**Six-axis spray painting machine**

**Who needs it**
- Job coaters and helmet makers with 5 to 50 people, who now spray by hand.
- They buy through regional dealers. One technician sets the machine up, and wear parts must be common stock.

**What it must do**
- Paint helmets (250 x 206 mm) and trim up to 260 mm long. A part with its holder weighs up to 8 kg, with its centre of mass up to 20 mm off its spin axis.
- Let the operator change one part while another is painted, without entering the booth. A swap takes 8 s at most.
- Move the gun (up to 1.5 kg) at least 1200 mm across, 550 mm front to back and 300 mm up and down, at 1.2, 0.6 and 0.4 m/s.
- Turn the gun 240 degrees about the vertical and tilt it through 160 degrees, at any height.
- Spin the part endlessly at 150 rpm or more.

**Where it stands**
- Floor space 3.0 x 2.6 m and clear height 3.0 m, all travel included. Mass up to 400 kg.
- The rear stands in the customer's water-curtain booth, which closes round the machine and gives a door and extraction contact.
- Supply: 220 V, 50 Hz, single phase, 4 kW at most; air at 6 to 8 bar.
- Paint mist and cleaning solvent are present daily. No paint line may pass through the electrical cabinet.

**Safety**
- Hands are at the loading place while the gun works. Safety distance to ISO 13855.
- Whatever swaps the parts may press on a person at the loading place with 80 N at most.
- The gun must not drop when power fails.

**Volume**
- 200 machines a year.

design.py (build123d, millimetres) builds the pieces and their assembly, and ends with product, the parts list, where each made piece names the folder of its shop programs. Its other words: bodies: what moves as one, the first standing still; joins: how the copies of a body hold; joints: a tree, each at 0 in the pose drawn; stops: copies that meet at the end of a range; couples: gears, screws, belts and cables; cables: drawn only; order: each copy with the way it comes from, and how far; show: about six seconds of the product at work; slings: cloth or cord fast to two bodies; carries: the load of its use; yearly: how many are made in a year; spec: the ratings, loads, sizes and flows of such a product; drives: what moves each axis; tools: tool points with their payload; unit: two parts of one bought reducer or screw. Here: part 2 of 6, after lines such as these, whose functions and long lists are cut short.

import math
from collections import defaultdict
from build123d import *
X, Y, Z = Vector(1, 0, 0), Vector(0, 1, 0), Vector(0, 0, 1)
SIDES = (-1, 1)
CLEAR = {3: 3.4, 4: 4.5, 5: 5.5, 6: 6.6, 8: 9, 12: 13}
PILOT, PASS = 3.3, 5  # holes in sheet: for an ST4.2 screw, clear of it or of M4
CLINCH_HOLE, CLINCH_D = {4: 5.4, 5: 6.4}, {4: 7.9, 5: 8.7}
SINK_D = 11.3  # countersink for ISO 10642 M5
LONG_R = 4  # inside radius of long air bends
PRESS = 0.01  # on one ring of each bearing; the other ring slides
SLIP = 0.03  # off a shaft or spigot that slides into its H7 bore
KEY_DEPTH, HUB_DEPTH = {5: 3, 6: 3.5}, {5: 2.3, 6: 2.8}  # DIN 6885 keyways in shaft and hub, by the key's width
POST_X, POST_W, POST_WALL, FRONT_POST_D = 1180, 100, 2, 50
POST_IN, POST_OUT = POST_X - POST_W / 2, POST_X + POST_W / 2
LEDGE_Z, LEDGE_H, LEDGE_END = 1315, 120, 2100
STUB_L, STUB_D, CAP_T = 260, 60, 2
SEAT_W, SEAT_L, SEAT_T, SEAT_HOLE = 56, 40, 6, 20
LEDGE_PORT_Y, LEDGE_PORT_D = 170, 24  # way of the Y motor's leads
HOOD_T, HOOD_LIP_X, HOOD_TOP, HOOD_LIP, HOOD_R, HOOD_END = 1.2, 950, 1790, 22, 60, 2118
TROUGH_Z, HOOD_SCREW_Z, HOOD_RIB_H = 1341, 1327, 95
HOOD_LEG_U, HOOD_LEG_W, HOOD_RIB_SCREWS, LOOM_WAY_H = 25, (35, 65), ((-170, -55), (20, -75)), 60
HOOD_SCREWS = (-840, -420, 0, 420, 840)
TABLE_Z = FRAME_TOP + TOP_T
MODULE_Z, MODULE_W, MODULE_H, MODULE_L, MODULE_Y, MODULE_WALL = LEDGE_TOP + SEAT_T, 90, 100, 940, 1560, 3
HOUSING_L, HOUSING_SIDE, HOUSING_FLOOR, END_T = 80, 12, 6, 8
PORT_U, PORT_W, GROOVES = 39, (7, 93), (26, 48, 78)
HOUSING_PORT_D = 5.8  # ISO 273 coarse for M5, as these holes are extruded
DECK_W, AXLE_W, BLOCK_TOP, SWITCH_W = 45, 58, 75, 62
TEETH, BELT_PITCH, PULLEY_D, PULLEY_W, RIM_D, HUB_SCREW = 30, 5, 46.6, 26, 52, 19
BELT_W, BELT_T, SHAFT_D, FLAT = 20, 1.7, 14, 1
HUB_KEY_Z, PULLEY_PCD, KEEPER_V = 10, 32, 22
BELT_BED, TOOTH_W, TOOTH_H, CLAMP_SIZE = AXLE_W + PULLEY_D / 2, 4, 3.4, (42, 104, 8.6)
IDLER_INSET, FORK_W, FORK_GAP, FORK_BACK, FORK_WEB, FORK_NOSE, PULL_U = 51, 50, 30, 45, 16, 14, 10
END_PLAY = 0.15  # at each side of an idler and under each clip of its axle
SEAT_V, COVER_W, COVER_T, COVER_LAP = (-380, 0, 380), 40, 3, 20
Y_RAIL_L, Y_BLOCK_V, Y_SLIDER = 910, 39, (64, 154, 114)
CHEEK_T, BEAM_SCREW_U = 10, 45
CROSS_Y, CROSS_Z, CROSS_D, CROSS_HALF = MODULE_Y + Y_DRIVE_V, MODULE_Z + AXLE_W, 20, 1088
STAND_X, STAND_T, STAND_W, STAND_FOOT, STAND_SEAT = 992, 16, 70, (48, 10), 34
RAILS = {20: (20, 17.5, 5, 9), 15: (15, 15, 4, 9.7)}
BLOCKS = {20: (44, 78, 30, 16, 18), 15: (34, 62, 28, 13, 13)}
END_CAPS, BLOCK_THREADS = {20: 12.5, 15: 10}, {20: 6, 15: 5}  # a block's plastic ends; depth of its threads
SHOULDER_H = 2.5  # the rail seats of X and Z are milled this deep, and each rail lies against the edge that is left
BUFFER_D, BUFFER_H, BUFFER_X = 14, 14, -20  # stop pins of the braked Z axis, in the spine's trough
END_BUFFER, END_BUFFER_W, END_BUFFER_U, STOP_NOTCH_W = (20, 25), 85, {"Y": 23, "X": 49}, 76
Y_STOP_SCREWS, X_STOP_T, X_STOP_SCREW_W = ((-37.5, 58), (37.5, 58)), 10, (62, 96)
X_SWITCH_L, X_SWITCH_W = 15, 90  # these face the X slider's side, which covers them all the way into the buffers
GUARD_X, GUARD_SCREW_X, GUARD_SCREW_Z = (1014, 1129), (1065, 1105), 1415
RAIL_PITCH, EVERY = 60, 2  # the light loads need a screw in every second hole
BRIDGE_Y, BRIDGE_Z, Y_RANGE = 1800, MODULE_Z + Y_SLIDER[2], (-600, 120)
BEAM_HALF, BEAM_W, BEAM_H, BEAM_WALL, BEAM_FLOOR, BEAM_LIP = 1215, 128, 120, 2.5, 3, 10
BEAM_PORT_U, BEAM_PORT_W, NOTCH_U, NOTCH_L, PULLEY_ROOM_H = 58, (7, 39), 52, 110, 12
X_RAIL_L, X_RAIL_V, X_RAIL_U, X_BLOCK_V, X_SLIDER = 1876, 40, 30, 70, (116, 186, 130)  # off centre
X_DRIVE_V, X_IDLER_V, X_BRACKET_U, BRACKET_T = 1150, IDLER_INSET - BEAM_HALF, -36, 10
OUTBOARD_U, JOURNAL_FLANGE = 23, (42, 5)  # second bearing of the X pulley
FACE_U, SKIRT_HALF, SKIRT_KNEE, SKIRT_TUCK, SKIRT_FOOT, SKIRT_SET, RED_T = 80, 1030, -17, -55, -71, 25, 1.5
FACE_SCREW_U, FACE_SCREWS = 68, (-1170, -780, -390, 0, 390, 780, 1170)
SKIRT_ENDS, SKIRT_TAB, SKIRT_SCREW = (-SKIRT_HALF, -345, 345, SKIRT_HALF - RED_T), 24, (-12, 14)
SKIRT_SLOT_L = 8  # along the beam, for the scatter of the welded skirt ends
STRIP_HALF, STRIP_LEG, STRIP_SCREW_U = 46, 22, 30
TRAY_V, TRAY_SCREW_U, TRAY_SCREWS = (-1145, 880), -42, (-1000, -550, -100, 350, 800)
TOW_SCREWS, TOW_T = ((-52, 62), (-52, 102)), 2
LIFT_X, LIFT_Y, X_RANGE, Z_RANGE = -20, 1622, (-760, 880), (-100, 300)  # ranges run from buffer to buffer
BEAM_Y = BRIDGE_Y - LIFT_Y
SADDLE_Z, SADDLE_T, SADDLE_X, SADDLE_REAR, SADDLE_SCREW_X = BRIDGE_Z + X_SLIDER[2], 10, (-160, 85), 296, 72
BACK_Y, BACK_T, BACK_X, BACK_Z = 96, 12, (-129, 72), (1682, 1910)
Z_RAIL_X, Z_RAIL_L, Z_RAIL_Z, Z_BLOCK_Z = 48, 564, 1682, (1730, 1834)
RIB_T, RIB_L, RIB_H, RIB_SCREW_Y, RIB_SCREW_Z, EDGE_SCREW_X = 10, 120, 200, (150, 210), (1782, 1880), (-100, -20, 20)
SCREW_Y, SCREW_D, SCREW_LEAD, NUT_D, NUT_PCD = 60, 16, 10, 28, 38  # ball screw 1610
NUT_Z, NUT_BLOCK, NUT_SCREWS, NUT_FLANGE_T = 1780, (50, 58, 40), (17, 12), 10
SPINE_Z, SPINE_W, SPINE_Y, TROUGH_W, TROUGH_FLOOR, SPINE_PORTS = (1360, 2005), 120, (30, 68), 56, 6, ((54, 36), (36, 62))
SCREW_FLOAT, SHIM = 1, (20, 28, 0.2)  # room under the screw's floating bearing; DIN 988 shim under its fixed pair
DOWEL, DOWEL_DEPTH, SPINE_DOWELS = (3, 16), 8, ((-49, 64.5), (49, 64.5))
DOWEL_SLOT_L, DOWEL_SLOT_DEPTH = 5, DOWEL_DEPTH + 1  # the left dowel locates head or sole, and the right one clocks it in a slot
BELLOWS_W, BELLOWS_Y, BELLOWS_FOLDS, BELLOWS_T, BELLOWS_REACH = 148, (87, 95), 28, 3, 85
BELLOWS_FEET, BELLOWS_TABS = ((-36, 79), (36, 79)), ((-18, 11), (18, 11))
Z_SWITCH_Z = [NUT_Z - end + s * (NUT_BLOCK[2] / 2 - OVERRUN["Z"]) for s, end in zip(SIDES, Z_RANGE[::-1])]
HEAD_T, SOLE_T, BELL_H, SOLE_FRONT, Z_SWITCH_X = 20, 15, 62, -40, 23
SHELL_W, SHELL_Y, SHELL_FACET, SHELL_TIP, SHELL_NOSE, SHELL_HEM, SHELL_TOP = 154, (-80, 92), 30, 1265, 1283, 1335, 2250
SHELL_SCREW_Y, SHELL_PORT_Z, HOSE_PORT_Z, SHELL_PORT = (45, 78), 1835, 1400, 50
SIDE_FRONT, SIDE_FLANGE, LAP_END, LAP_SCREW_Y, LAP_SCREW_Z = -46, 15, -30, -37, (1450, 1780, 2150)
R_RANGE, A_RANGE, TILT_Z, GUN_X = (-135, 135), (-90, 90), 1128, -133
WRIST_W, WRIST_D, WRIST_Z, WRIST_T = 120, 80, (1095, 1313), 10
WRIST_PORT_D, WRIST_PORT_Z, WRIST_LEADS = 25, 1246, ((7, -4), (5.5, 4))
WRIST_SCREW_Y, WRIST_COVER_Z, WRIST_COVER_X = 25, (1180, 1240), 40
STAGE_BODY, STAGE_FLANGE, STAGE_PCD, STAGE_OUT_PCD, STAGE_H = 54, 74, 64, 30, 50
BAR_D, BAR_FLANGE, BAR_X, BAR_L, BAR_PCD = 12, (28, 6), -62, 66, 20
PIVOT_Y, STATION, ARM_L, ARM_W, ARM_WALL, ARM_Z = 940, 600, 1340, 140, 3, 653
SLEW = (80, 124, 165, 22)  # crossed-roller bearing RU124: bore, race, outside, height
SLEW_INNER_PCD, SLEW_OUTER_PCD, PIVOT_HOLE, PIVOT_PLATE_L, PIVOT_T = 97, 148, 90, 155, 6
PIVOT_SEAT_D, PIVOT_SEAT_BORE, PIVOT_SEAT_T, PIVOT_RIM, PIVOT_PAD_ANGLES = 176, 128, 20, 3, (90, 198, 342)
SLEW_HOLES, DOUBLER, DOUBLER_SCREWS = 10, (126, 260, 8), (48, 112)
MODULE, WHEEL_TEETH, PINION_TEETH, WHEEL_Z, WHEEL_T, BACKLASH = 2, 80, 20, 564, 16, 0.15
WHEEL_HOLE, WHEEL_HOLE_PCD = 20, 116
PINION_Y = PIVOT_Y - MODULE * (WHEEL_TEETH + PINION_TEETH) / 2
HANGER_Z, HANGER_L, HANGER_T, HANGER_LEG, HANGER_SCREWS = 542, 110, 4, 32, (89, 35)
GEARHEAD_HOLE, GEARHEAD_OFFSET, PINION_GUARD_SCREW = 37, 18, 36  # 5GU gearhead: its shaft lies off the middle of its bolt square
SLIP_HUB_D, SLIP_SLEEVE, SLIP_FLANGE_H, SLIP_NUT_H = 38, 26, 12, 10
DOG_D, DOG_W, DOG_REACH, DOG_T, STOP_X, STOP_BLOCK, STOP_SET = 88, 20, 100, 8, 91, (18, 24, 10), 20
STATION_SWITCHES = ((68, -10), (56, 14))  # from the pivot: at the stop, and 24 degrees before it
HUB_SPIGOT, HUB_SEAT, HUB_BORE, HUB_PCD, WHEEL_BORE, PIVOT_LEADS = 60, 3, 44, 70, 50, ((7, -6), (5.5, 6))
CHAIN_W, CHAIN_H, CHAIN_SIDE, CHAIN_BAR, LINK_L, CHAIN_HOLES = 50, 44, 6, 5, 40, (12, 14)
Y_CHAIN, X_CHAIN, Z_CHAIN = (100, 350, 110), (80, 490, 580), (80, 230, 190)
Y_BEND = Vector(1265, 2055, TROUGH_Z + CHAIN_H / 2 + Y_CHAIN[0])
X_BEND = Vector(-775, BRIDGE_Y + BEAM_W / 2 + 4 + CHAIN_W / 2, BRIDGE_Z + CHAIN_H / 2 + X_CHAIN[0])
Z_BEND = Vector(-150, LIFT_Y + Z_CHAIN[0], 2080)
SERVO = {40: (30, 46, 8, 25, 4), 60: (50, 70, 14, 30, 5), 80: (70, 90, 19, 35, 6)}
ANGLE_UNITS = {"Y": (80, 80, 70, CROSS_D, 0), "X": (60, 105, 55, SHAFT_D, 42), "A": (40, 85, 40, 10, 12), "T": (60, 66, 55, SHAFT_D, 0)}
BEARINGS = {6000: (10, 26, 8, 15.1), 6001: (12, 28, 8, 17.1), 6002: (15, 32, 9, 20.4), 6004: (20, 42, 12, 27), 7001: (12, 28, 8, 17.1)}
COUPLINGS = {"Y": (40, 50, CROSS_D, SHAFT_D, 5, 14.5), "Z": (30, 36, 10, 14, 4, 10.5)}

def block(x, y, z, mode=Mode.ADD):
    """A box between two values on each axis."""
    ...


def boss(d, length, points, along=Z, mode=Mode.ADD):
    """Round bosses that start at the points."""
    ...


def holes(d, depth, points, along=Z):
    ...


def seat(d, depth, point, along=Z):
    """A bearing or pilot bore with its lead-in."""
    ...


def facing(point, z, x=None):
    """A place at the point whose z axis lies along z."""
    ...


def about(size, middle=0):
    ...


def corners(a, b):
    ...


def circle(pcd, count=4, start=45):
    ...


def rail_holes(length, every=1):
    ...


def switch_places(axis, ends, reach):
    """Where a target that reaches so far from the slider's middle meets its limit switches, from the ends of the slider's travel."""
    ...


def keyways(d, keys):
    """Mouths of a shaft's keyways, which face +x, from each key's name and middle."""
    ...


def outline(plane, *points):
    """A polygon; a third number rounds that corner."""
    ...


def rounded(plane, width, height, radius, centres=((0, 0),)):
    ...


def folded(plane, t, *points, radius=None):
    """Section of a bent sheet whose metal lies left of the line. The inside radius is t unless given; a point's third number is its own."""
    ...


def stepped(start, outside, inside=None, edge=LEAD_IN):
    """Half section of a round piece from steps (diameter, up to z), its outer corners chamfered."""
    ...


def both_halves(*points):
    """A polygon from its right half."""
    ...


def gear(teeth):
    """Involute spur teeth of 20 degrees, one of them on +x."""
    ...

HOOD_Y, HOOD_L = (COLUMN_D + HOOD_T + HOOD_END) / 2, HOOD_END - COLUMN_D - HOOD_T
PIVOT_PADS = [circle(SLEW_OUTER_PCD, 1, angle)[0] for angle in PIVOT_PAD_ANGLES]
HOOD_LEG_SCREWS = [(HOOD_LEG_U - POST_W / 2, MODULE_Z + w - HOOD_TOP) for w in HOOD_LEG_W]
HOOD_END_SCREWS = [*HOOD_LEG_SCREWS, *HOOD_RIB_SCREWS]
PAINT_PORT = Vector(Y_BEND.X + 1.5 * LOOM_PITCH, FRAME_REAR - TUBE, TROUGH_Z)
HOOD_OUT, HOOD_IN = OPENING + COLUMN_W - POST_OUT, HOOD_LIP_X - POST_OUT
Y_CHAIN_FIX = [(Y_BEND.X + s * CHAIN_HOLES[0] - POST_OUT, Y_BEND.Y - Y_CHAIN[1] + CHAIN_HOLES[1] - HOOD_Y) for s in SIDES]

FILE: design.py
def make_hood():
    """Roof over a Y module; its foot is the trough of the drag chain."""
    top, shelf = HOOD_TOP - LEDGE_Z, TROUGH_Z - HOOD_T - LEDGE_Z
    with BuildPart() as hood:
        section = folded(Plane.XZ, HOOD_T, (HOOD_T, 2), (HOOD_T, shelf), (HOOD_OUT, shelf), (HOOD_OUT, top, HOOD_R), (HOOD_IN, top),
                         (HOOD_IN, top - HOOD_LIP), radius=LONG_R)
        extrude(section, HOOD_L / 2, both=True)
        holes(PASS, HOOD_T, [(0, v, HOOD_SCREW_Z - LEDGE_Z) for v in HOOD_SCREWS], X)
        holes(CLEAR[4], HOOD_T, [(x, y, shelf) for x, y in Y_CHAIN_FIX])
        holes(LEDGE_PORT_D, HOOD_T, [(PAINT_PORT.X - POST_OUT, PAINT_PORT.Y - HOOD_Y, shelf)])
    return hood.part


def make_hood_end():
    """Carries the roof: on the column in front, and by its leg on the module's end behind, beside the drag chain."""
    leg, foot = (c - 12 for c in HOOD_LEG_SCREWS[0])
    with BuildPart() as end:
        shape = outline(Plane.XZ, (HOOD_IN, -HOOD_RIB_H, 10), (leg, -HOOD_RIB_H, 40), (leg, foot, 6), (5, foot, 6), (5, -2 * HOOD_RIB_H, 20),
                        (HOOD_OUT, -1.5 * HOOD_RIB_H), (HOOD_OUT, 0, HOOD_R + HOOD_T), (HOOD_IN, 0, LONG_R + HOOD_T))
        extrude(shape, HOOD_T / 2, both=True)
        holes(PASS, HOOD_T, [(x, -HOOD_T / 2, z) for x, z in HOOD_END_SCREWS], Y)
        holes(12, HOOD_T, [(PORT_U - POST_W / 2, -HOOD_T / 2, MODULE_Z + PORT_W[1] - HOOD_TOP)], Y)
    return end.part


# ---------------------------------------------------------------- Y modules

MODULE_PORTS = [(s * PORT_U, w) for s in SIDES for w in PORT_W]
Y_SWITCH_V = switch_places("Y", [BRIDGE_Y - MODULE_Y + end for end in Y_RANGE], Y_BLOCK_V + BLOCKS[20][1] / 2 - END_CAPS[20])


def module_section():
    """A box for the returning belt under an open trough for the rail."""
    half, inner, lip, deck = MODULE_W / 2, MODULE_W / 2 - MODULE_WALL, PORT_U - 5, DECK_W - MODULE_WALL
    with BuildSketch(Plane.XZ) as section:
        Polygon(*both_halves((half, 0), (half, MODULE_H), (lip, MODULE_H), (lip, PORT_W[1] - 4), (inner, PORT_W[1] - 9), (inner, DECK_W)), align=None)
        void = both_halves((lip, MODULE_WALL), (lip, PORT_W[0] + 4), (inner, PORT_W[0] + 9), (inner, deck), (12, deck), (9, DECK_W - 7))
        Polygon(*void, align=None, mode=Mode.SUBTRACT)
        with Locations(*((s * half, w) for s in SIDES for w in GROOVES)):
            Rectangle(2, 4, mode=Mode.SUBTRACT)
        with Locations(*MODULE_PORTS):
            Circle(2.1, mode=Mode.SUBTRACT)
    return section.sketch


def make_module_body():
    with BuildPart() as body:
        extrude(module_section(), MODULE_L / 2, both=True)
        holes(5, 7, [(0, v, DECK_W) for v in rail_holes(Y_RAIL_L, EVERY)], -Z)
        feet = [(s * SEAT_HOLE, v) for s in SIDES for v in SEAT_V]
        holes(CLEAR[6], MODULE_WALL, feet)
        holes(12, MODULE_WALL, [(u, v, DECK_W) for u, v in feet], -Z)
        holes(8, MODULE_WALL, [(MODULE_W / 2, v, SWITCH_W) for v in Y_SWITCH_V], -X)
        for s in SIDES:
            holes(5, 18, [(u, s * MODULE_L / 2, w) for u, w in MODULE_PORTS], Y * -s)
    return body.part


def housing_section():
    with BuildSketch(Plane.XZ) as section:
        with Locations((0, MODULE_H / 2)):
            RectangleRounded(MODULE_W, MODULE_H, 2)
            RectangleRounded(MODULE_W - 2 * HOUSING_SIDE, MODULE_H - 2 * HOUSING_FLOOR, 4, mode=Mode.SUBTRACT)
        with Locations(*MODULE_PORTS):
            Circle(HOUSING_PORT_D / 2, mode=Mode.SUBTRACT)
    return section.sketch


def make_idler_housing():
    with BuildPart() as housing:
        extrude(housing_section(), HOUSING_L / 2, both=True)
        holes(4, HOUSING_FLOOR, [(0, s * (HOUSING_L - COVER_LAP) / 2, MODULE_H) for s in SIDES], -Z)
        for s in SIDES:
            holes(4, 12, [(u, s * HOUSING_L / 2, w) for u, w in Y_STOP_SCREWS], Y * -s)
    return housing.part


def make_drive_housing():
    """Two washers hold the inner bearing on its shoulder, and the outer one floats."""
    with BuildPart() as housing:
        add(make_idler_housing())
        seat(BEARINGS[6002][1], BEARINGS[6002][2], (-MODULE_W / 2, 0, AXLE_W), X)
        holes(BEARINGS[6001][1] + 1, HOUSING_SIDE, [(-MODULE_W / 2, 0, AXLE_W)], X)
        seat(BEARINGS[6001][1], HOUSING_SIDE, (MODULE_W / 2, 0, AXLE_W), -X)
        holes(6, HOUSING_SIDE, [(-MODULE_W / 2, s * KEEPER_V, AXLE_W) for s in SIDES], X)
    return housing.part


def make_y_stop_plate():
    """Lies on a housing's end and carries two buffers; the belt passes between them."""
    inner, lip, top, belt = MODULE_W / 2 - MODULE_WALL - 0.5, PORT_U - 5.5, MODULE_H - 4, BELT_W / 2 + 2
    with BuildPart() as plate:
        shape = both_halves((inner, DECK_W + 1, 2), (inner, PORT_W[1] - 10), (lip, PORT_W[1] - 5), (lip, top, 2), (belt, top, 2), (belt, STOP_NOTCH_W, 2))
        extrude(outline(Plane.XZ, *shape), END_T, -Y)
        holes(6, END_T, [(s * END_BUFFER_U["Y"], 0, END_BUFFER_W) for s in SIDES], -Y)
        holes(CLEAR[4], END_T, [(u, 0, w) for u, w in Y_STOP_SCREWS], -Y)
    return plate.part


LOCK_W = AXLE_W - 25


def tension_holes():
    """Two screws pull the fork, and a set screw locks it."""
    holes(CLEAR[6], END_T, [(s * PULL_U, 0, AXLE_W) for s in SIDES], Y)
    holes(6, END_T, [(0, 0, LOCK_W)], Y)


def end_plate():
    extrude(rounded(Plane.XZ, MODULE_W, MODULE_H, 2, [(0, MODULE_H / 2)]), END_T, Y)
    holes(CLEAR[5], END_T, [(u, 0, w) for u, w in MODULE_PORTS], Y)


def make_module_end():
    with BuildPart() as end:
        end_plate()
        holes(4, END_T, [(HOOD_LEG_U, 0, w) for w in HOOD_LEG_W], Y)
    return end.part


def make_tension_end():
    with BuildPart() as end:
        end_plate()
        tension_holes()
    return end.part


def make_module_cover():
    with BuildPart() as cover:
        block(about(COVER_W), about(MODULE_L + 2 * COVER_LAP), (0, COVER_T))
        holes(CLEAR[4], COVER_T, [(0, v) for v in about(MODULE_L + COVER_LAP)])
    return cover.part


def make_tension_fork():
    """Its origin is on the idler's axis."""
    floor = HOUSING_FLOOR - AXLE_W
    with BuildPart() as fork:
        block(about(FORK_W), (-FORK_BACK, FORK_NOSE), (floor, FORK_NOSE))
        block(about(FORK_GAP + 2 * END_PLAY), (FORK_WEB - FORK_BACK, FORK_NOSE), (floor, FORK_NOSE), Mode.SUBTRACT)
        holes(12, FORK_W, [(-FORK_W / 2, 0, 0)], X)
        holes(6, FORK_WEB, [(s * PULL_U, -FORK_BACK, 0) for s in SIDES], Y)
    return fork.part


def clip_groove(z):
    """Groove for a DIN 6799 9 clip, from z upward."""
    revolve(stepped(z, [(14, z + 1.15)], [(9, z + 1.15)], 0), mode=Mode.SUBTRACT)


def make_idler_axle():
    with BuildPart() as axle:
        revolve(stepped(-FORK_W / 2 - 4, [(12 - PRESS, FORK_W / 2 + 4)]))
        for z in (-FORK_W / 2 - END_PLAY - 1.15, FORK_W / 2 + END_PLAY):
            clip_groove(z)
    return axle.part


def make_idler_spacer():
    height = (FORK_GAP - PULLEY_W) / 2
    with BuildPart() as spacer:
        revolve(stepped(0, [(16, height)], [(12.2, height)], 0))
    return spacer.part


def make_idler():
    half, (_, outside, width, _) = PULLEY_W / 2, BEARINGS[6001]
    with BuildPart() as idler:
        revolve(stepped(-half, [(RIM_D, half)], [(outside - PRESS, width - half), (outside - 4, half - width), (outside - PRESS, half)]))
        revolve(stepped(2 - half, [(RIM_D, half - 2)], [(PULLEY_D, half - 2)], 0), mode=Mode.SUBTRACT)
    return idler.part


def flat(d, z, length=10):
    """A flat on +x for a set screw."""
    block((d / 2 - FLAT, d), about(d), about(length, z), Mode.SUBTRACT)


Y_JOINT_U, COUPLING_KEY_Z = POST_X - CROSS_HALF - 2, 14
DRIVE_SHAFT_KEYS = (("Hub key", HUB_KEY_Z), ("Drive shaft key", Y_JOINT_U - COUPLING_KEY_Z))


def make_drive_shaft():
    """z runs inward from the middle of the module."""
    half = MODULE_W / 2
    with BuildPart() as shaft:
        revolve(stepped(-half - 4, [(12 + PRESS, 8 - half), (SHAFT_D - SLIP, half - 10), (15 + PRESS, half), (19, half + 5), (SHAFT_D - SLIP, Y_JOINT_U - 2)]))
        clip_groove(-half - 1.15)
        extrude(keyways(SHAFT_D, DRIVE_SHAFT_KEYS), -KEY_DEPTH[5], mode=Mode.SUBTRACT)
    return shaft.part


CLAMP_SCREWS = corners(BLOCKS[20][3], Y_BLOCK_V - BLOCKS[20][4])


def make_belt_clamp():
    """Presses ten teeth of each end of a belt into a slider's grooves. On Y it shares the inner screws of the rail blocks."""
    width, length, height = CLAMP_SIZE
    with BuildPart() as clamp:
        block(about(width), about(length), (0, height))
        block(about(BELT_W + 1), about(length), (0, BELT_T - 0.1), Mode.SUBTRACT)
        holes(CLEAR[5], height, CLAMP_SCREWS)
    return clamp.part


def tooth_grooves(length):
    """Mouths of the 60 degree grooves that take the teeth of an HTD 5M belt."""
    with BuildSketch(Plane.XY.offset(BELT_BED - BLOCK_TOP)) as sketch:
        with GridLocations(0, BELT_PITCH, 1, length // BELT_PITCH):
            SlotCenterToCenter(BELT_W, TOOTH_W)
    return sketch.sketch


def slider(size, rail, rails_u, block_v, top_v):
    """A trough on the rail blocks: the belt is clamped to its floor, and its cheeks rise past the cover."""
    width, length, top = size[0], size[1], size[2] - BLOCK_TOP
    floor = BELT_BED - BLOCK_TOP
    block(about(width), about(length), (0, top))
    block(about(width - 2 * CHEEK_T), about(length), (floor, top), Mode.SUBTRACT)
    holes(CLEAR[RAILS[rail][2]], floor, block_screws(rail, rails_u, about(2 * block_v)))
    extrude(tooth_grooves(length), -TOOTH_H, taper=30, mode=Mode.SUBTRACT)
    holes(5, 16, [(u, v, top) for u, v in corners((width - CHEEK_T) / 2, top_v)], -Z)


def block_screws(rail, across, along):
    return [(u + a, v + b) for u in across for v in along for a, b in corners(*BLOCKS[rail][3:])]


def make_y_slider():
    with BuildPart() as part:
        slider(Y_SLIDER, 20, [0], Y_BLOCK_V, BEAM_SCREW_U)
    return part.part


Y_UNIT_X = STAND_X - ANGLE_UNITS["Y"][1] / 2
CROSS_SHAFT_KEYS = (("Key", Y_UNIT_X), *(("Cross shaft key", s * (CROSS_HALF + 2 - COUPLING_KEY_Z)) for s in SIDES))


def make_cross_shaft():
    with BuildPart() as shaft:
        boss(CROSS_D, 2 * CROSS_HALF, [(0, 0, -CROSS_HALF)])
        extrude(keyways(CROSS_D, CROSS_SHAFT_KEYS), -KEY_DEPTH[6], mode=Mode.SUBTRACT)
    return shaft.part


def make_shaft_stand():
    """Steadies the cross shaft; the right one carries the Y reducer."""
    _, outside, width, _ = BEARINGS[6004]
    with BuildPart() as stand:
        block((0, STAND_T), about(STAND_W), (-AXLE_W, STAND_W / 2))
        block((0, STAND_FOOT[0]), about(STAND_W), (-AXLE_W, STAND_FOOT[1] - AXLE_W))
        seat(outside - PRESS, width, (0, 0, 0), X)
        holes(outside - 6, STAND_T, [(0, 0, 0)], X)
        holes(CLEAR[5], STAND_T, [(0, y, z) for y, z in circle(SERVO[60][1])], X)
        holes(CLEAR[6], STAND_FOOT[1], [(STAND_SEAT, s * SEAT_HOLE, -AXLE_W) for s in SIDES])
    return stand.part


def make_coupling_guard():
    """Straddles a stub; y and z run from the cross shaft."""
    half, low = STUB_D / 2 + HOOD_T, GUARD_SCREW_Z - 10 - CROSS_Z
    with BuildPart() as guard:
        extrude(folded(Plane.YZ, HOOD_T, *both_halves((half, low), (half, half, STUB_D / 2 - 3))), GUARD_X[1] - GUARD_X[0], X)
        block((0, STAND_X + STAND_FOOT[0] + 8 - GUARD_X[0]), about(STAND_W), (low, STAND_FOOT[1] + 2 - AXLE_W), Mode.SUBTRACT)
        holes(PASS, 2 * half, [(x - GUARD_X[0], -half, GUARD_SCREW_Z - CROSS_Z) for x in GUARD_SCREW_X], Y)
    return guard.part


# ---------------------------------------------------------------- bridge: +u is its front

BEAM_PORTS = [(s * BEAM_PORT_U, w) for s in SIDES for w in BEAM_PORT_W]
DRIVE_END_PORTS = [(u, w) for u, w in BEAM_PORTS if u > 0 or w == BEAM_PORT_W[0]]
BRACKET_SCREW_W = (20, 50, 80)
BRACKET_SCREWS = [(u, w) for u in (X_BRACKET_U + BRACKET_T / 2, OUTBOARD_U + BEARINGS[6004][2] / 2) for w in BRACKET_SCREW_W]
X_RAIL_W, X_STOP_V = BLOCK_TOP - BLOCKS[15][2], about(X_RAIL_L + X_STOP_T, X_RAIL_V)
X_SWITCH_V = switch_places("X", [LIFT_X + end for end in X_RANGE], X_SLIDER[1] / 2)
X_SEAT, Z_SEAT = ((rail - 10, rail + RAILS[15][0] / 2) for rail in (X_RAIL_U, Z_RAIL_X))
SKIRT_SCREWS = [(SKIRT_SCREW[0], v + SKIRT_SCREW[1]) for v in SKIRT_ENDS]
BEAM_FEET = [(u, s * POST_X + v) for s in SIDES for u, v in corners(BEAM_SCREW_U, (Y_SLIDER[0] - CHEEK_T) / 2)]


def beam_section():
    half, inner, deck, port = BEAM_W / 2, BEAM_W / 2 - BEAM_WALL, DECK_W - BEAM_WALL, BEAM_PORT_U - 5
    pad, pad_top, rib = (X_RAIL_U - 8, X_RAIL_U + 11), X_RAIL_W + SHOULDER_H, about(5, (FORK_W + FORK_GAP) / 4)
    with BuildSketch(Plane.XZ) as section:
        Polygon(*both_halves((half, 0), (half, BEAM_H), (inner, BEAM_H), (inner, DECK_W), (pad[1], DECK_W), (pad[1], pad_top),
                             (pad[0], pad_top), (pad[0], DECK_W)), align=None)
        with Locations((half + BEAM_LIP / 2, BEAM_H - 2.5)):
            Rectangle(BEAM_LIP, 5)
        void = both_halves((rib[0], BEAM_FLOOR), (rib[0], HOUSING_FLOOR), (rib[1], HOUSING_FLOOR), (rib[1], BEAM_FLOOR), (port, BEAM_FLOOR),
                           (port, BEAM_PORT_W[0] + 3), (inner, BEAM_PORT_W[0] + 7), (inner, BEAM_PORT_W[1] - 7), (port, BEAM_PORT_W[1] - 3),
                           (port, deck), (pad[1] - 3, deck), (pad[1] - 6, X_RAIL_W - 7), (pad[0] + 3, X_RAIL_W - 7), (pad[0], deck))
        Polygon(*void, align=None, mode=Mode.SUBTRACT)
        with Locations(*BEAM_PORTS):
            Circle(2.1, mode=Mode.SUBTRACT)
    return section.sketch


def pulley_rooms():
    return rounded(Plane.XY.offset(DECK_W + PULLEY_ROOM_H / 2), 2 * NOTCH_U, 2 * NOTCH_L, 11, [(0, s * BEAM_HALF) for s in SIDES])


def reducer_room():
    return rounded(Plane.YZ.offset(-BEAM_W / 2), 2 * (BEAM_HALF - X_DRIVE_V + 34), 68, 7, [(BEAM_HALF, AXLE_W)])


def make_bridge_beam():
    with BuildPart() as beam:
        extrude(beam_section(), BEAM_HALF, both=True)
        extrude(pulley_rooms(), -PULLEY_ROOM_H, mode=Mode.SUBTRACT)
        extrude(reducer_room(), BEAM_W / 2 - NOTCH_U, mode=Mode.SUBTRACT)
        for s in SIDES:
            block([s * u for u in X_SEAT], about(2 * BEAM_HALF), (X_RAIL_W, X_RAIL_W + SHOULDER_H), Mode.SUBTRACT)
            holes(4, 7, [(s * X_RAIL_U, X_RAIL_V + v, X_RAIL_W) for v in rail_holes(X_RAIL_L, EVERY)], -Z)
            holes(CLEAR[5], BEAM_WALL, [(s * BEAM_W / 2, v, w) for v in X_STOP_V for w in X_STOP_SCREW_W], X * -s)
        holes(4, 5, [(FACE_SCREW_U, v, BEAM_H) for v in FACE_SCREWS], -Z)
        holes(CLEAR[5], BEAM_FLOOR, BEAM_FEET)
        holes(PILOT, BEAM_FLOOR, [(TRAY_SCREW_U, v) for v in TRAY_SCREWS] + SKIRT_SCREWS)
        holes(8, BEAM_WALL, [(BEAM_W / 2, v, X_SWITCH_W) for v in X_SWITCH_V], -X)
        for s, ports in zip(SIDES, (BEAM_PORTS, DRIVE_END_PORTS)):
            holes(5, 18, [(u, s * BEAM_HALF, w) for u, w in ports], Y * -s)
    return beam.part


def beam_end(ports):
    extrude(rounded(Plane.XZ, BEAM_W, BEAM_H, 2, [(0, BEAM_H / 2)]), END_T, Y)
    holes(CLEAR[5], END_T, [(u, 0, w) for u, w in ports], Y)
    holes(4, 12, [(s * STRIP_SCREW_U, END_T / 2, BEAM_H) for s in SIDES], -Z)


def make_beam_idler_end():
    with BuildPart() as end:
        beam_end(BEAM_PORTS)
        tension_holes()
    return end.part


def make_beam_drive_end():
    with BuildPart() as end:
        beam_end(DRIVE_END_PORTS + BRACKET_SCREWS)
        holes(4, END_T, [(u, 0, w) for u, w in TOW_SCREWS], Y)
    return end.part


def bracket(t, bore):
    """Stands on the beam's drive end; its origin is on the X pulley's axis."""
    end = BEAM_HALF - X_DRIVE_V
    block((0, t), (-34, end), (BEAM_FLOOR - AXLE_W, 34))
    seat(bore, t, (0, 0, 0), X)
    holes(5, 18, [(t / 2, end, w - AXLE_W) for w in BRACKET_SCREW_W], -Y)


def make_reducer_bracket():
    pilot, pcd, *_ = SERVO[60]
    with BuildPart() as part:
        bracket(BRACKET_T, pilot)
        holes(CLEAR[5], BRACKET_T, [(0, y, z) for y, z in circle(pcd)], X)
    return part.part


def make_bearing_bracket():
    _, outside, width, _ = BEARINGS[6004]
    with BuildPart() as part:
        bracket(width, outside)
    return part.part


def make_pulley_journal():
    """Centred in the X pulley's bore and screwed to its face, it takes six tenths of the belt's pull off the reducer."""
    (bore, _, width, _), shoulder = BEARINGS[6004], OUTBOARD_U - PULLEY_W / 2
    with BuildPart() as journal:
        revolve(stepped(-6, [(SHAFT_D - PRESS, 0), JOURNAL_FLANGE, (bore + 4, shoulder), (bore + PRESS, shoulder + width + 1)]))
        holes(CLEAR[4], JOURNAL_FLANGE[1], circle(PULLEY_PCD))
    return journal.part


def make_x_stop_plate():
    """Spans the beam's trough under the belt and carries two buffers."""
    half, ear, top = BEAM_W / 2 - BEAM_WALL - SLIP, END_BUFFER_U["X"] - 11, X_STOP_SCREW_W[1] + 6
    with BuildPart() as plate:
        shape = both_halves((half, X_RAIL_W + 4, 2), (half, top, 2), (ear + 12, top, 2), (ear, top - 12, 2), (ear, STOP_NOTCH_W, 10))
        extrude(outline(Plane.XZ, *shape), X_STOP_T / 2, both=True)
        for s in SIDES:
            holes(6, X_STOP_T, [(s * END_BUFFER_U["X"], -X_STOP_T / 2, END_BUFFER_W)], Y)
            holes(5, 10, [(s * half, 0, w) for w in X_STOP_SCREW_W], X * -s)
    return plate.part


def make_x_slider():
    with BuildPart() as part:
        slider(X_SLIDER, 15, about(2 * X_RAIL_U), X_BLOCK_V, SADDLE_SCREW_X)
        holes(5, BELT_BED - BLOCK_TOP, CLAMP_SCREWS)
    return part.part


SKIRT_LINE = ((0, SKIRT_FOOT), (FACE_U - SKIRT_SET, SKIRT_FOOT), (FACE_U - SKIRT_SET, SKIRT_TUCK), (FACE_U, SKIRT_KNEE))


def make_bridge_cover():
    top, half = BEAM_H + RED_T, BEAM_HALF + END_T
    with BuildPart() as cover:
        extrude(folded(Plane.XZ, RED_T, *SKIRT_LINE, (FACE_U, top), (BEAM_W / 2 - BEAM_WALL, top), radius=LONG_R), half, both=True)
        for s in SIDES:
            block((0, FACE_U), (s * SKIRT_HALF, s * half), (SKIRT_FOOT, 0), Mode.SUBTRACT)
        holes(PASS, RED_T, [(FACE_SCREW_U, v, BEAM_H) for v in FACE_SCREWS])
    return cover.part


def make_skirt_end():
    """Closes a bay of the skirt and ties it to the beam's floor."""
    tuck, face, foot, top = FACE_U - SKIRT_SET - RED_T, FACE_U - RED_T, SKIRT_FOOT + RED_T, -4 * RED_T
    with BuildPart() as end:
        web = outline(Plane.XZ, (-SKIRT_TAB, top), (-SKIRT_TAB, SKIRT_KNEE), (0, foot), (tuck, foot, LONG_R + 1), (tuck, SKIRT_TUCK + 1), (face, SKIRT_KNEE + 2), (face, top))
        extrude(web, RED_T, Y)
        extrude(folded(Plane.YZ, RED_T, (SKIRT_TAB, 0), (0, 0), (0, top)), SKIRT_TAB, both=True)
        with BuildSketch():
            with Locations(SKIRT_SCREW):
                SlotOverall(SKIRT_SLOT_L, PASS, rotation=90)
        extrude(amount=-RED_T, mode=Mode.SUBTRACT)
    return end.part


def make_beam_lid():
    with BuildPart() as lid:
        section = folded(Plane.XZ, RED_T, *both_halves((STRIP_HALF, RED_T - STRIP_LEG), (STRIP_HALF, RED_T)), radius=LONG_R)
        extrude(section, BEAM_HALF - 1, both=True)
        block(about(2 * STRIP_HALF - 16), about(2 * (BEAM_HALF + END_T + 2)), (0, RED_T))
        holes(CLEAR[4], RED_T, corners(STRIP_SCREW_U, BEAM_HALF + END_T / 2))
    return lid.part


X_CHAIN_U = BRIDGE_Y - X_BEND.Y
X_CHAIN_FIX = [(X_CHAIN_U + s * CHAIN_HOLES[0], X_BEND.X + X_CHAIN[1] - CHAIN_HOLES[1]) for s in SIDES]


def make_chain_tray():
    rear = X_CHAIN_U - CHAIN_W / 2 - 2 * RED_T
    with BuildPart() as shelf:
        extrude(folded(Plane.XZ.offset(-TRAY_V[0]), RED_T, (rear, 20), (rear, -RED_T), (TRAY_SCREW_U + 12, -RED_T)), TRAY_V[1] - TRAY_V[0], Y)
        holes(PASS, RED_T, [(TRAY_SCREW_U, v) for v in TRAY_SCREWS], -Z)
        holes(CLEAR[4], RED_T, X_CHAIN_FIX, -Z)
    return shelf.part


TOW_W = Y_BEND.Z + Y_CHAIN[0] + CHAIN_H / 2 - BRIDGE_Z
Y_CHAIN_TOW = [(BRIDGE_Y - Y_BEND.Y + Y_CHAIN[2] - CHAIN_HOLES[1], Y_BEND.X - BEAM_HALF - END_T + s * CHAIN_HOLES[0]) for s in SIDES]

def make_y_chain_arm():
    """Tows the Y chain from the bridge's right end."""
    u, reach = Y_CHAIN_TOW[1][0], Y_CHAIN_TOW[1][1] + 12
    front, top = TOW_SCREWS[1][0] + 10, TOW_SCREWS[1][1] + 10
    with BuildPart() as arm:
        extrude(folded(Plane.YZ.offset(u - 12), TOW_T, (0, top), (0, TOW_W), (reach, TOW_W)), front - u + 12, X)
        extrude(outline(Plane.XZ, (u - 12, TOW_W + 20), (front - 24, top), (u - 12, top)), TOW_T, Y, mode=Mode.SUBTRACT)
        holes(CLEAR[4], TOW_T, [(u, 0, w) for u, w in TOW_SCREWS], Y)
        holes(CLEAR[4], TOW_T, [(u, v, TOW_W) for u, v in Y_CHAIN_TOW])
    return arm.part


# ---------------------------------------------------------------- carriage

SADDLE_FRONT, SADDLE_TOP = BACK_Y + BACK_T, SADDLE_Z + SADDLE_T
SADDLE_SCREWS = [(x, BEAM_Y + y) for x, y in corners(SADDLE_SCREW_X, (X_SLIDER[0] - CHEEK_T) / 2)]
MAST_AT = Vector(Z_BEND.X - LIFT_X, 2 * Z_CHAIN[0] - CHAIN_H / 2, SADDLE_TOP)
MAST_T, MAST_FOOT = 3, [(s * 15, -17) for s in SIDES]
MAST_HOLE_Z = Z_BEND.Z - Z_CHAIN[1] + CHAIN_HOLES[1] - SADDLE_TOP
SHELF_AT = Vector(SADDLE_X[0], X_BEND.Y - LIFT_Y, SADDLE_TOP)
SHELF_FOOT = [(14, s * 15) for s in SIDES]
SHELF_TOW = [(X_BEND.X + X_CHAIN[2] - CHAIN_HOLES[1] - LIFT_X - SHELF_AT.X, s * CHAIN_HOLES[0],
              X_BEND.Z + X_CHAIN[0] - CHAIN_H / 2 - SADDLE_TOP - TOW_T) for s in SIDES]


def make_saddle():
    left, right, rear = *SADDLE_X, BEAM_Y + X_SLIDER[0] / 2 + 4
    with BuildPart() as saddle:
        shape = outline(Plane.XY, (left, SADDLE_FRONT, 3), (right, SADDLE_FRONT, 3), (right, rear, 6), (left + 30, rear, 12),
                        (left + 30, SADDLE_REAR, 6), (left, SADDLE_REAR, 3))
        extrude(shape, SADDLE_T, Z)
        holes(CLEAR[5], SADDLE_T, SADDLE_SCREWS + [(s * Z_RAIL_X, y) for s in SIDES for y in RIB_SCREW_Y])
        holes(4, SADDLE_T, [(at.X + x, at.Y + y) for at, foot in ((MAST_AT, MAST_FOOT), (SHELF_AT, SHELF_FOOT)) for x, y in foot])
        holes(5, 18, [(x, SADDLE_FRONT, SADDLE_T / 2) for x in EDGE_SCREW_X], Y)
    return saddle.part


BACK_SCREWS = [(s * Z_RAIL_X, z) for s in SIDES for z in RIB_SCREW_Z] + [(x, SADDLE_Z + SADDLE_T / 2) for x in EDGE_SCREW_X]
BELLOWS_Z = about(2 * BELLOWS_REACH, sum(Z_BLOCK_Z) / 2)
BELLOWS_SCREWS = [(x, end - s * z) for s, end in zip(SIDES, BELLOWS_Z) for x, z in BELLOWS_TABS]


def make_carriage_plate():
    """Carries the lift's rail blocks and ball nut."""
    with BuildPart() as plate:
        height = BACK_Z[1] - BACK_Z[0]
        extrude(rounded(Plane.XZ, BACK_X[1] - BACK_X[0], height, 6, [(sum(BACK_X) / 2, height / 2)]), BACK_T, Y)
        holes(CLEAR[4], BACK_T, [(x, 0, z - BACK_Z[0]) for x, z in block_screws(15, about(2 * Z_RAIL_X), Z_BLOCK_Z) + BELLOWS_SCREWS], Y)
        with Locations(*(facing((x, 0, z - BACK_Z[0]), -Y) for x, z in BACK_SCREWS)):
            CounterSinkHole(CLEAR[5] / 2, SINK_D / 2, counter_sink_angle=90)
        holes(CLEAR[5], BACK_T, [(x, 0, NUT_Z + z - BACK_Z[0]) for x, z in corners(*NUT_SCREWS)], Y)
    return plate.part


def make_carriage_rib():
    with BuildPart() as rib:
        extrude(outline(Plane.YZ, (0, 0), (RIB_L, 0), (RIB_L, 24, 8), (24, RIB_H, 8), (0, RIB_H)), RIB_T / 2, both=True)
        holes(5, 16, [(0, y - SADDLE_FRONT, 0) for y in RIB_SCREW_Y])
        holes(5, 18, [(0, 0, z - SADDLE_TOP) for z in RIB_SCREW_Z], Y)
    return rib.part


def make_nut_block():
    width, depth, height = NUT_BLOCK
    rear = BACK_Y - SCREW_Y
    with BuildPart() as housing:
        block(about(width), (rear - depth, rear), about(height))
        seat(NUT_D, height, (0, 0, height / 2), -Z)
        holes(5, 16, [(x, y, height / 2) for x, y in circle(NUT_PCD)], -Z)
        holes(5, 13, [(x, rear, z) for x, z in corners(*NUT_SCREWS)], -Y)
    return housing.part


def make_chain_mast():
    with BuildPart() as mast:
        extrude(folded(Plane.YZ, MAST_T, (-26, 0), (0, 0, 4), (0, MAST_HOLE_Z + 12)), CHAIN_W / 2, both=True)
        holes(CLEAR[4], MAST_T, MAST_FOOT)
        holes(CLEAR[4], MAST_T, [(s * CHAIN_HOLES[0], 0, MAST_HOLE_Z) for s in SIDES], -Y)
    return mast.part


def make_x_chain_arm():
    x, _, rise = SHELF_TOW[0]
    with BuildPart() as arm:
        extrude(folded(Plane.XZ, TOW_T, (x - 14, rise), (-4, rise), (-4, 0), (24, 0)), CHAIN_W / 2, both=True)
        holes(CLEAR[4], TOW_T, SHELF_FOOT + SHELF_TOW)
    return arm.part


# ---------------------------------------------------------------- lift

SPINE_SCREWS = [(s * x, y) for s in SIDES for x, y in SPINE_PORTS]
SOLE_Z, HEAD_TOP = SPINE_Z[0] - SOLE_T, SPINE_Z[1] + HEAD_T
SHELL_IN = SHELL_W / 2 - RED_T
SHELL_SCREW_Z = (SOLE_Z + SOLE_T / 2, HEAD_TOP - HEAD_T / 2)
Z_JOINT_Z = HEAD_TOP + 29
# The upper stop pin meets the ball nut's flange between its screws, and the lower one the nut block beside the nut
Z_STOPS = [(0, NUT_Z - Z_RANGE[0] + NUT_FLANGE_T + (NUT_BLOCK[2] + BUFFER_D) / 2), (BUFFER_X, NUT_Z - Z_RANGE[1] - (NUT_BLOCK[2] + BUFFER_D) / 2)]


def spine_section():
    """Two boxes under the rails, with a trough for the ball screw between them."""
    half, trough, (front, rear) = SPINE_W / 2, TROUGH_W / 2, SPINE_Y
    with BuildSketch() as section:
        pad, pad_top = Z_SEAT[0] + 2, rear + SHOULDER_H
        Polygon(*both_halves((half, front), (half, pad_top), (pad, pad_top), (pad, rear - 1), (trough, rear - 1), (trough, front + TROUGH_FLOOR)), align=None)
        void = [(trough + 3, front + 3), (half - 11, front + 3), (half - 11, front + 9), (half - 3, front + 14), (half - 3, rear - 7),
                (trough + 15, rear - 7), (trough + 12, rear - 11), (trough + 3, rear - 11)]
        for s in SIDES:
            Polygon(*[(s * x, y) for x, y in void][::s], align=None, mode=Mode.SUBTRACT)
        with Locations(*SPINE_SCREWS):
            Circle(2.1, mode=Mode.SUBTRACT)
    return section.sketch


def make_lift_spine():
    length = SPINE_Z[1] - SPINE_Z[0]
    with BuildPart() as spine:
        extrude(spine_section(), length, Z)
        for s in SIDES:
            block([s * x for x in Z_SEAT], (SPINE_Y[1], SPINE_Y[1] + SHOULDER_H), (0, length), Mode.SUBTRACT)
        holes(4, 7, [(s * Z_RAIL_X, SPINE_Y[1], Z_RAIL_Z + v - SPINE_Z[0]) for s in SIDES for v in rail_holes(Z_RAIL_L, EVERY)], -Y)
        holes(5, TROUGH_FLOOR, [(x, SPINE_Y[0], z - SPINE_Z[0]) for x, z in Z_STOPS], Y)
        holes(8, TROUGH_FLOOR, [(Z_SWITCH_X, SPINE_Y[0], z - SPINE_Z[0]) for z in Z_SWITCH_Z], Y)
        for z, into in ((0, Z), (length, -Z)):
            holes(5, 16, [(x, y, z) for x, y in SPINE_SCREWS], into)
            holes(DOWEL[0], DOWEL_DEPTH + 2, [(x, y, z) for x, y in SPINE_DOWELS], into)
    return spine.part


def dowel_slot(z):
    """Mouth of the slot for the right dowel; it points at the left one."""
    with BuildSketch(Plane.XY.offset(z)) as sketch:
        with Locations(SPINE_DOWELS[1]):
            SlotOverall(DOWEL_SLOT_L, DOWEL[0] + SLIP)
    return sketch.sketch


def spine_plate(front, t):
    rear = SHELL_Y[1] - 1
    extrude(rounded(Plane.XY, 2 * SHELL_IN, rear - front, 4, [(0, (front + rear) / 2)]), t)
    holes(CLEAR[5], t, SPINE_SCREWS)
    holes(DOWEL[0], t, SPINE_DOWELS[:1])
    holes(CLEAR[4], t, BELLOWS_FEET)
    for s in SIDES:
        holes(4, 12, [(s * SHELL_IN, y, t / 2) for y in SHELL_SCREW_Y], X * -s)


def make_lift_head():
    _, outside, width, _ = BEARINGS[7001]
    with BuildPart() as head:
        spine_plate(SPINE_Y[0] - 4, HEAD_T)
        extrude(dowel_slot(0), DOWEL_SLOT_DEPTH, mode=Mode.SUBTRACT)
        seat(outside, 2 * width + SHIM[2], (0, SCREW_Y, HEAD_T), -Z)
        holes(outside - 4, HEAD_T, [(0, SCREW_Y)])
        holes(5, HEAD_T, [(x, SCREW_Y + y) for x, y in circle(SERVO[60][1])])
    return head.part


def make_lift_sole():
    _, outside, width, _ = BEARINGS[6000]
    with BuildPart() as sole:
        spine_plate(SOLE_FRONT, SOLE_T)
        extrude(dowel_slot(SOLE_T), -DOWEL_SLOT_DEPTH, mode=Mode.SUBTRACT)
        seat(outside, width + SCREW_FLOAT, (0, SCREW_Y, SOLE_T), -Z)
        holes(outside - 6, width + 3, [(0, SCREW_Y, SOLE_T)], -Z)
        seat(STAGE_BODY, SOLE_T, (0, 0, 0))
        holes(4, SOLE_T, circle(STAGE_PCD))
    return sole.part


def make_motor_bell():
    """Stands the Z servo off the head and holds the screw's bearings down."""
    pilot, pcd, *_ = SERVO[60]
    with BuildPart() as bell:
        extrude(rounded(Plane.XY, 60, 60, 4), BELL_H)
        seat(pilot, 5, (0, 0, BELL_H), -Z)
        holes(40, BELL_H - 8, [(0, 0, BELL_H)], -Z)
        holes(24, 8, [(0, 0, 0)])
        holes(CLEAR[5], BELL_H, circle(pcd))
        holes(9, 20, [(COUPLINGS["Z"][5], -30, z) for z in about(COUPLINGS["Z"][1] / 2, Z_JOINT_Z - HEAD_TOP)], Y)
    return bell.part


SHELL_LINE = ((-SHELL_W / 2 - RED_T, LAP_END), (-SHELL_W / 2 - RED_T, SHELL_Y[0] + SHELL_FACET + RED_T), (SHELL_FACET - SHELL_W / 2, SHELL_Y[0]),
              (SHELL_W / 2 - SHELL_FACET, SHELL_Y[0]), (SHELL_W / 2, SHELL_Y[0] + SHELL_FACET), (SHELL_W / 2, SHELL_Y[1]))


def make_lift_cover():
    """Faceted shell whose nose hangs in front of the wrist. It laps over the lift's side, and no lead passes through it."""
    nose, hem, half = SHELL_NOSE - SHELL_TIP, SHELL_HEM - SHELL_TIP, SHELL_W / 2 - SHELL_FACET
    facet = SHELL_FACET * math.sqrt(2)
    with BuildPart() as cover:
        extrude(folded(Plane.XY, RED_T, *SHELL_LINE), SHELL_TOP - RED_T - SHELL_TIP, Z)
        with BuildSketch(Plane.XZ.offset(-SHELL_Y[0])):
            Rectangle(SHELL_W, nose, align=(Align.CENTER, Align.MIN))
            with BuildLine():
                ThreePointArc((2 - half, nose), (0, 0.5), (half - 2, nose))
                Line((2 - half, nose), (half - 2, nose))
            make_face(mode=Mode.SUBTRACT)
        extrude(amount=SHELL_Y[0] - SHELL_Y[1], mode=Mode.SUBTRACT)
        for s in SIDES:
            way = Vector(s, 1).normalized()
            slope = outline(Plane((s * half, SHELL_Y[0]), way, way.cross(Z)), (2, 0), (facet + 5, 0), (facet + 5, hem), (facet - 2, hem),
                            (0.7 * facet, nose + 0.35 * (hem - nose), 80), (2, nose))
            extrude(slope, 6, both=True, mode=Mode.SUBTRACT)
        block(about(SHELL_W + 2 * RED_T), (SHELL_Y[0] + SHELL_FACET + 2, SHELL_Y[1]), (0, hem), Mode.SUBTRACT)
        holes(PASS, RED_T, [(SHELL_IN, y, z - SHELL_TIP) for y in SHELL_SCREW_Y for z in SHELL_SCREW_Z], X)
        holes(PASS, RED_T, [(-SHELL_W / 2, LAP_SCREW_Y, z - SHELL_TIP) for z in LAP_SCREW_Z], -X)
    return cover.part


def make_lift_side():
    """Stays on the lift with the drag chain and the loom when the cover is taken off."""
    face = -SHELL_W / 2
    with BuildPart() as side:
        extrude(folded(Plane.XY, RED_T, (face, SHELL_Y[1]), (face, SIDE_FRONT), (face + SIDE_FLANGE, SIDE_FRONT)), SHELL_TOP - 2 - SHELL_HEM, Z)
        holes(PASS, RED_T, [(face, y, z - SHELL_HEM) for y in SHELL_SCREW_Y for z in SHELL_SCREW_Z], X)
        holes(SHELL_PORT, RED_T, [(face, 0, z - SHELL_HEM) for z in (SHELL_PORT_Z, HOSE_PORT_Z)], X)
        holes(CLINCH_HOLE[4], RED_T, [(face, LAP_SCREW_Y, z - SHELL_HEM) for z in LAP_SCREW_Z], X)
    return side.part


def make_lift_cap():
    """Closes the shell over and behind the Z servo."""
    rear = SHELL_Y[1] + RED_T
    with BuildPart() as cap:
        extrude(folded(Plane.YZ, RED_T, (rear, HEAD_TOP - SHELL_TOP), (rear, 0), (SHELL_Y[0], 0)), SHELL_IN - 0.2, both=True)
        block(about(SHELL_W), (SHELL_Y[0], rear - 4 * RED_T), (-RED_T, 0))
        chamfer(cap.edges().filter_by(Axis.Z).group_by(Axis.Y)[0], SHELL_FACET)
    return cap.part


Z_TOW_Z = Z_BEND.Z - Z_CHAIN[2] + CHAIN_HOLES[1]
Z_TOW_X = [MAST_AT.X + SHELL_W / 2 + s * CHAIN_HOLES[0] for s in SIDES]


def make_z_chain_arm():
    with BuildPart() as arm:
        extrude(folded(Plane.XY, MAST_T, (Z_TOW_X[0] - 13, 0), (0, 0, 4), (0, 40)), 18, both=True)
        holes(CLEAR[4], MAST_T, [(x, 0, 0) for x in Z_TOW_X], Y)
    return arm.part


# ---------------------------------------------------------------- wrist

WRIST_IN, WRIST_FACE = WRIST_D / 2 - RED_T, WRIST_T - WRIST_W / 2


def make_wrist_top():
    with BuildPart() as top:
        block((WRIST_FACE, WRIST_W / 2 - 3 * RED_T), about(2 * WRIST_IN), (-WRIST_T, 0))
        seat(16, WRIST_T, (0, 0, 0), -Z)
        holes(CLEAR[4], WRIST_T, circle(STAGE_OUT_PCD), -Z)
        holes(5, 16, [(WRIST_FACE, s * WRIST_SCREW_Y, -WRIST_T / 2) for s in SIDES], X)
        for s in SIDES:
            holes(4, 12, [(WRIST_COVER_X, s * WRIST_IN, -WRIST_T / 2)], Y * -s)
    return top.part


def make_wrist_side():
    """Its origin is on the A axis, at the reducer's flange."""
    pilot, pcd, *_ = SERVO[40]
    with BuildPart() as side:
        block((-WRIST_T, 0), about(2 * WRIST_IN), (WRIST_Z[0] + 2 - TILT_Z, WRIST_Z[1] - TILT_Z))
        seat(pilot, WRIST_T, (0, 0, 0), -X)
        holes(CLEAR[4], WRIST_T, [(0, y, z) for y, z in circle(pcd)], -X)
        holes(CLEAR[5], WRIST_T, [(0, s * WRIST_SCREW_Y, WRIST_Z[1] - WRIST_T / 2 - TILT_Z) for s in SIDES], -X)
        holes(WRIST_PORT_D, WRIST_T, [(0, 0, WRIST_PORT_Z - TILT_Z)], -X)
        for s in SIDES:
            holes(4, 12, [(-WRIST_T / 2, s * WRIST_IN, z - TILT_Z) for z in WRIST_COVER_Z], Y * -s)
    return side.part


WRIST_COVER_SCREWS = [(WRIST_FACE - WRIST_T / 2, z) for z in WRIST_COVER_Z] + [(WRIST_COVER_X, WRIST_Z[1] - WRIST_T / 2)]


def make_wrist_cover():
    x, y = WRIST_W / 2, WRIST_D / 2
    with BuildPart() as cover:
        extrude(folded(Plane.XY.offset(RED_T), RED_T, (-x, -y), (x, -y), (x, y)), WRIST_Z[1] - WRIST_Z[0], Z)
        holes(PASS, RED_T, [(u, -y, z - WRIST_Z[0]) for u, z in WRIST_COVER_SCREWS], Y)
    return cover.part


def make_wrist_floor():
    """Floor and back of the wrist's cover."""
    x, y = WRIST_W / 2, WRIST_D / 2
    with BuildPart() as floor:
        extrude(folded(Plane.YZ.offset(-x), RED_T, (-y, 0), (y, 0), (y, WRIST_Z[1] - WRIST_Z[0] + RED_T)), WRIST_W - RED_T, X)
        holes(PASS, RED_T, [(u, y, z - WRIST_Z[0]) for u, z in WRIST_COVER_SCREWS], -Y)
    return floor.part


def make_gun_bar():
    with BuildPart() as bar:
        revolve(stepped(-2.5, [(ANGLE_UNITS["A"][3] - SLIP, 0), BAR_FLANGE, (BAR_D - SLIP, BAR_L)]))
        holes(CLEAR[4], BAR_FLANGE[1], circle(BAR_PCD))
        flat(BAR_D, BAR_L - 8)
    return bar.part


# ---------------------------------------------------------------- exchange arm

HUB_FOOT, SLEW_TOP = WHEEL_Z + WHEEL_T - HUB_SEAT, TABLE_Z + SLEW[3]
ARM_FLOOR = ARM_Z + ARM_WALL


def make_pivot_seat():
    """A turned face and pilot for the crossed-roller bearing. It stands on three pads, so the welded frame can't warp it."""
    with BuildPart() as ring:
        revolve(stepped(-PIVOT_SEAT_T, [(PIVOT_SEAT_D, PIVOT_RIM)], [(PIVOT_SEAT_BORE, 0), (SLEW[2], PIVOT_RIM)]))
        holes(5, PIVOT_SEAT_T, circle(SLEW_OUTER_PCD, SLEW_HOLES, 0), -Z)
        holes(6, 14, [(x, y, -PIVOT_SEAT_T) for x, y in PIVOT_PADS])
    return ring.part


def make_pivot_hub():
    """The spindles' leads pass through its bore."""
    top = ARM_FLOOR - HUB_FOOT
    with BuildPart() as hub:
        revolve(stepped(0, [(SLEW[0] - SLIP, SLEW_TOP - HUB_FOOT), (112, ARM_Z - HUB_FOOT), (HUB_SPIGOT - 0.1, top)], [(HUB_BORE, top)]))
        holes(CLEAR[5], top, circle(SLEW_INNER_PCD, SLEW_HOLES, 0))
        holes(5, 20, circle(HUB_PCD))
    return hub.part


def make_spur_wheel():
    with BuildPart() as wheel:
        extrude(gear(WHEEL_TEETH), WHEEL_T, Z)
        seat(WHEEL_BORE, WHEEL_T, (0, 0, 0))
        seat(SLEW[0], HUB_SEAT, (0, 0, WHEEL_T), -Z)
        holes(CLEAR[5], WHEEL_T, circle(HUB_PCD))
        holes(WHEEL_HOLE, WHEEL_T, circle(WHEEL_HOLE_PCD, 8, 0))
    return wheel.part


def make_stop_dog():
    """Its finger swings round the back of the pivot, over the switches and against a stop at each station."""
    with BuildPart() as dog:
        with BuildSketch() as shape:
            Circle(DOG_D / 2)
            Rectangle(DOG_REACH, DOG_W, align=(Align.MIN, Align.CENTER))
            fillet(shape.vertices().group_by(Axis.X)[-1], 1)
            fillet(shape.vertices().filter_by_position(Axis.X, DOG_W, DOG_D / 2), 4)
        extrude(amount=DOG_T)
        holes(HUB_BORE, DOG_T, [(0, 0)])
        holes(CLEAR[5], DOG_T, circle(HUB_PCD))
    return dog.part


STOP_AXIS_Z = WHEEL_Z - DOG_T / 2 - HANGER_Z - PIVOT_T


def make_stop_block():
    width, height, t = STOP_BLOCK
    with BuildPart() as lug:
        extrude(outline(Plane.XZ, *both_halves((width / 2, 0), (width / 2, height, 4))), t, -Y)
        holes(10, t, [(0, 0, STOP_AXIS_Z)], -Y)
    return lug.part


PINION_T, PINION_BORE = WHEEL_T + 4, 15
PINION_Z, PINION_SCREW_Z, PINION_KEY_Z = WHEEL_Z - 2 - HANGER_Z, 16, 24
GEARHEAD_SCREWS = [(x, y - GEARHEAD_OFFSET) for x, y in corners(GEARHEAD_HOLE, GEARHEAD_HOLE)]
ARM_SWITCHES = [(s * x, PIVOT_Y - PINION_Y + y) for s in SIDES for x, y in STATION_SWITCHES]


def make_pinion():
    """It is gripped between the linings of the slip hub, which gives way at 7.5 N m: 30 N m on the arm, 45 N at its tip."""
    with BuildPart() as pinion:
        extrude(gear(PINION_TEETH), PINION_T, Z)
        seat(SLIP_SLEEVE, PINION_T, (0, 0, 0))
    return pinion.part


def make_motor_plate():
    """Carries the exchange motor, its guard, the two stops and the four switches."""
    half, front, rear, fork = HANGER_SCREWS[0] + 11, -GEARHEAD_OFFSET - 50, ARM_SWITCHES[-1][1] + 14, ARM_SWITCHES[-1][0] - 12
    with BuildPart() as plate:
        shape = both_halves((half, front, 20), (half, 76, 5), (fork + 24, rear, 6), (fork, rear, 6), (fork, 40, 10))
        extrude(outline(Plane.XY, *shape), PIVOT_T, Z)
        holes(34.5, PIVOT_T, [(0, 0, 0)])  # pilot of a 90 mm gearhead
        holes(6, PIVOT_T, GEARHEAD_SCREWS + corners(*HANGER_SCREWS))
        holes(8, PIVOT_T, ARM_SWITCHES)
        holes(4, PIVOT_T, [(s * PINION_GUARD_SCREW, 0) for s in SIDES])
    return plate.part


GUARD_EAR = 7


def make_pinion_guard():
    """Covers the pinion and its nip, 3 clear of the wheel."""
    wall, inside, base = 3, MODULE * (PINION_TEETH + 2) + 6, HANGER_Z + PIVOT_T
    room = PINION_Z - PIVOT_T + PINION_T + SLIP_NUT_H + 4
    with BuildPart() as guard:
        boss(inside + 2 * wall, room + wall, [(0, 0)])
        extrude(rounded(Plane.XY, 2 * PINION_GUARD_SCREW + 14, 16, 5), GUARD_EAR)
        holes(inside, room, [(0, 0)])
        holes(MODULE * (WHEEL_TEETH + 2) + 6, WHEEL_Z + WHEEL_T + 3 - base, [(0, PIVOT_Y - PINION_Y)])
        holes(PASS, GUARD_EAR, [(s * PINION_GUARD_SCREW, 0) for s in SIDES])
    return guard.part
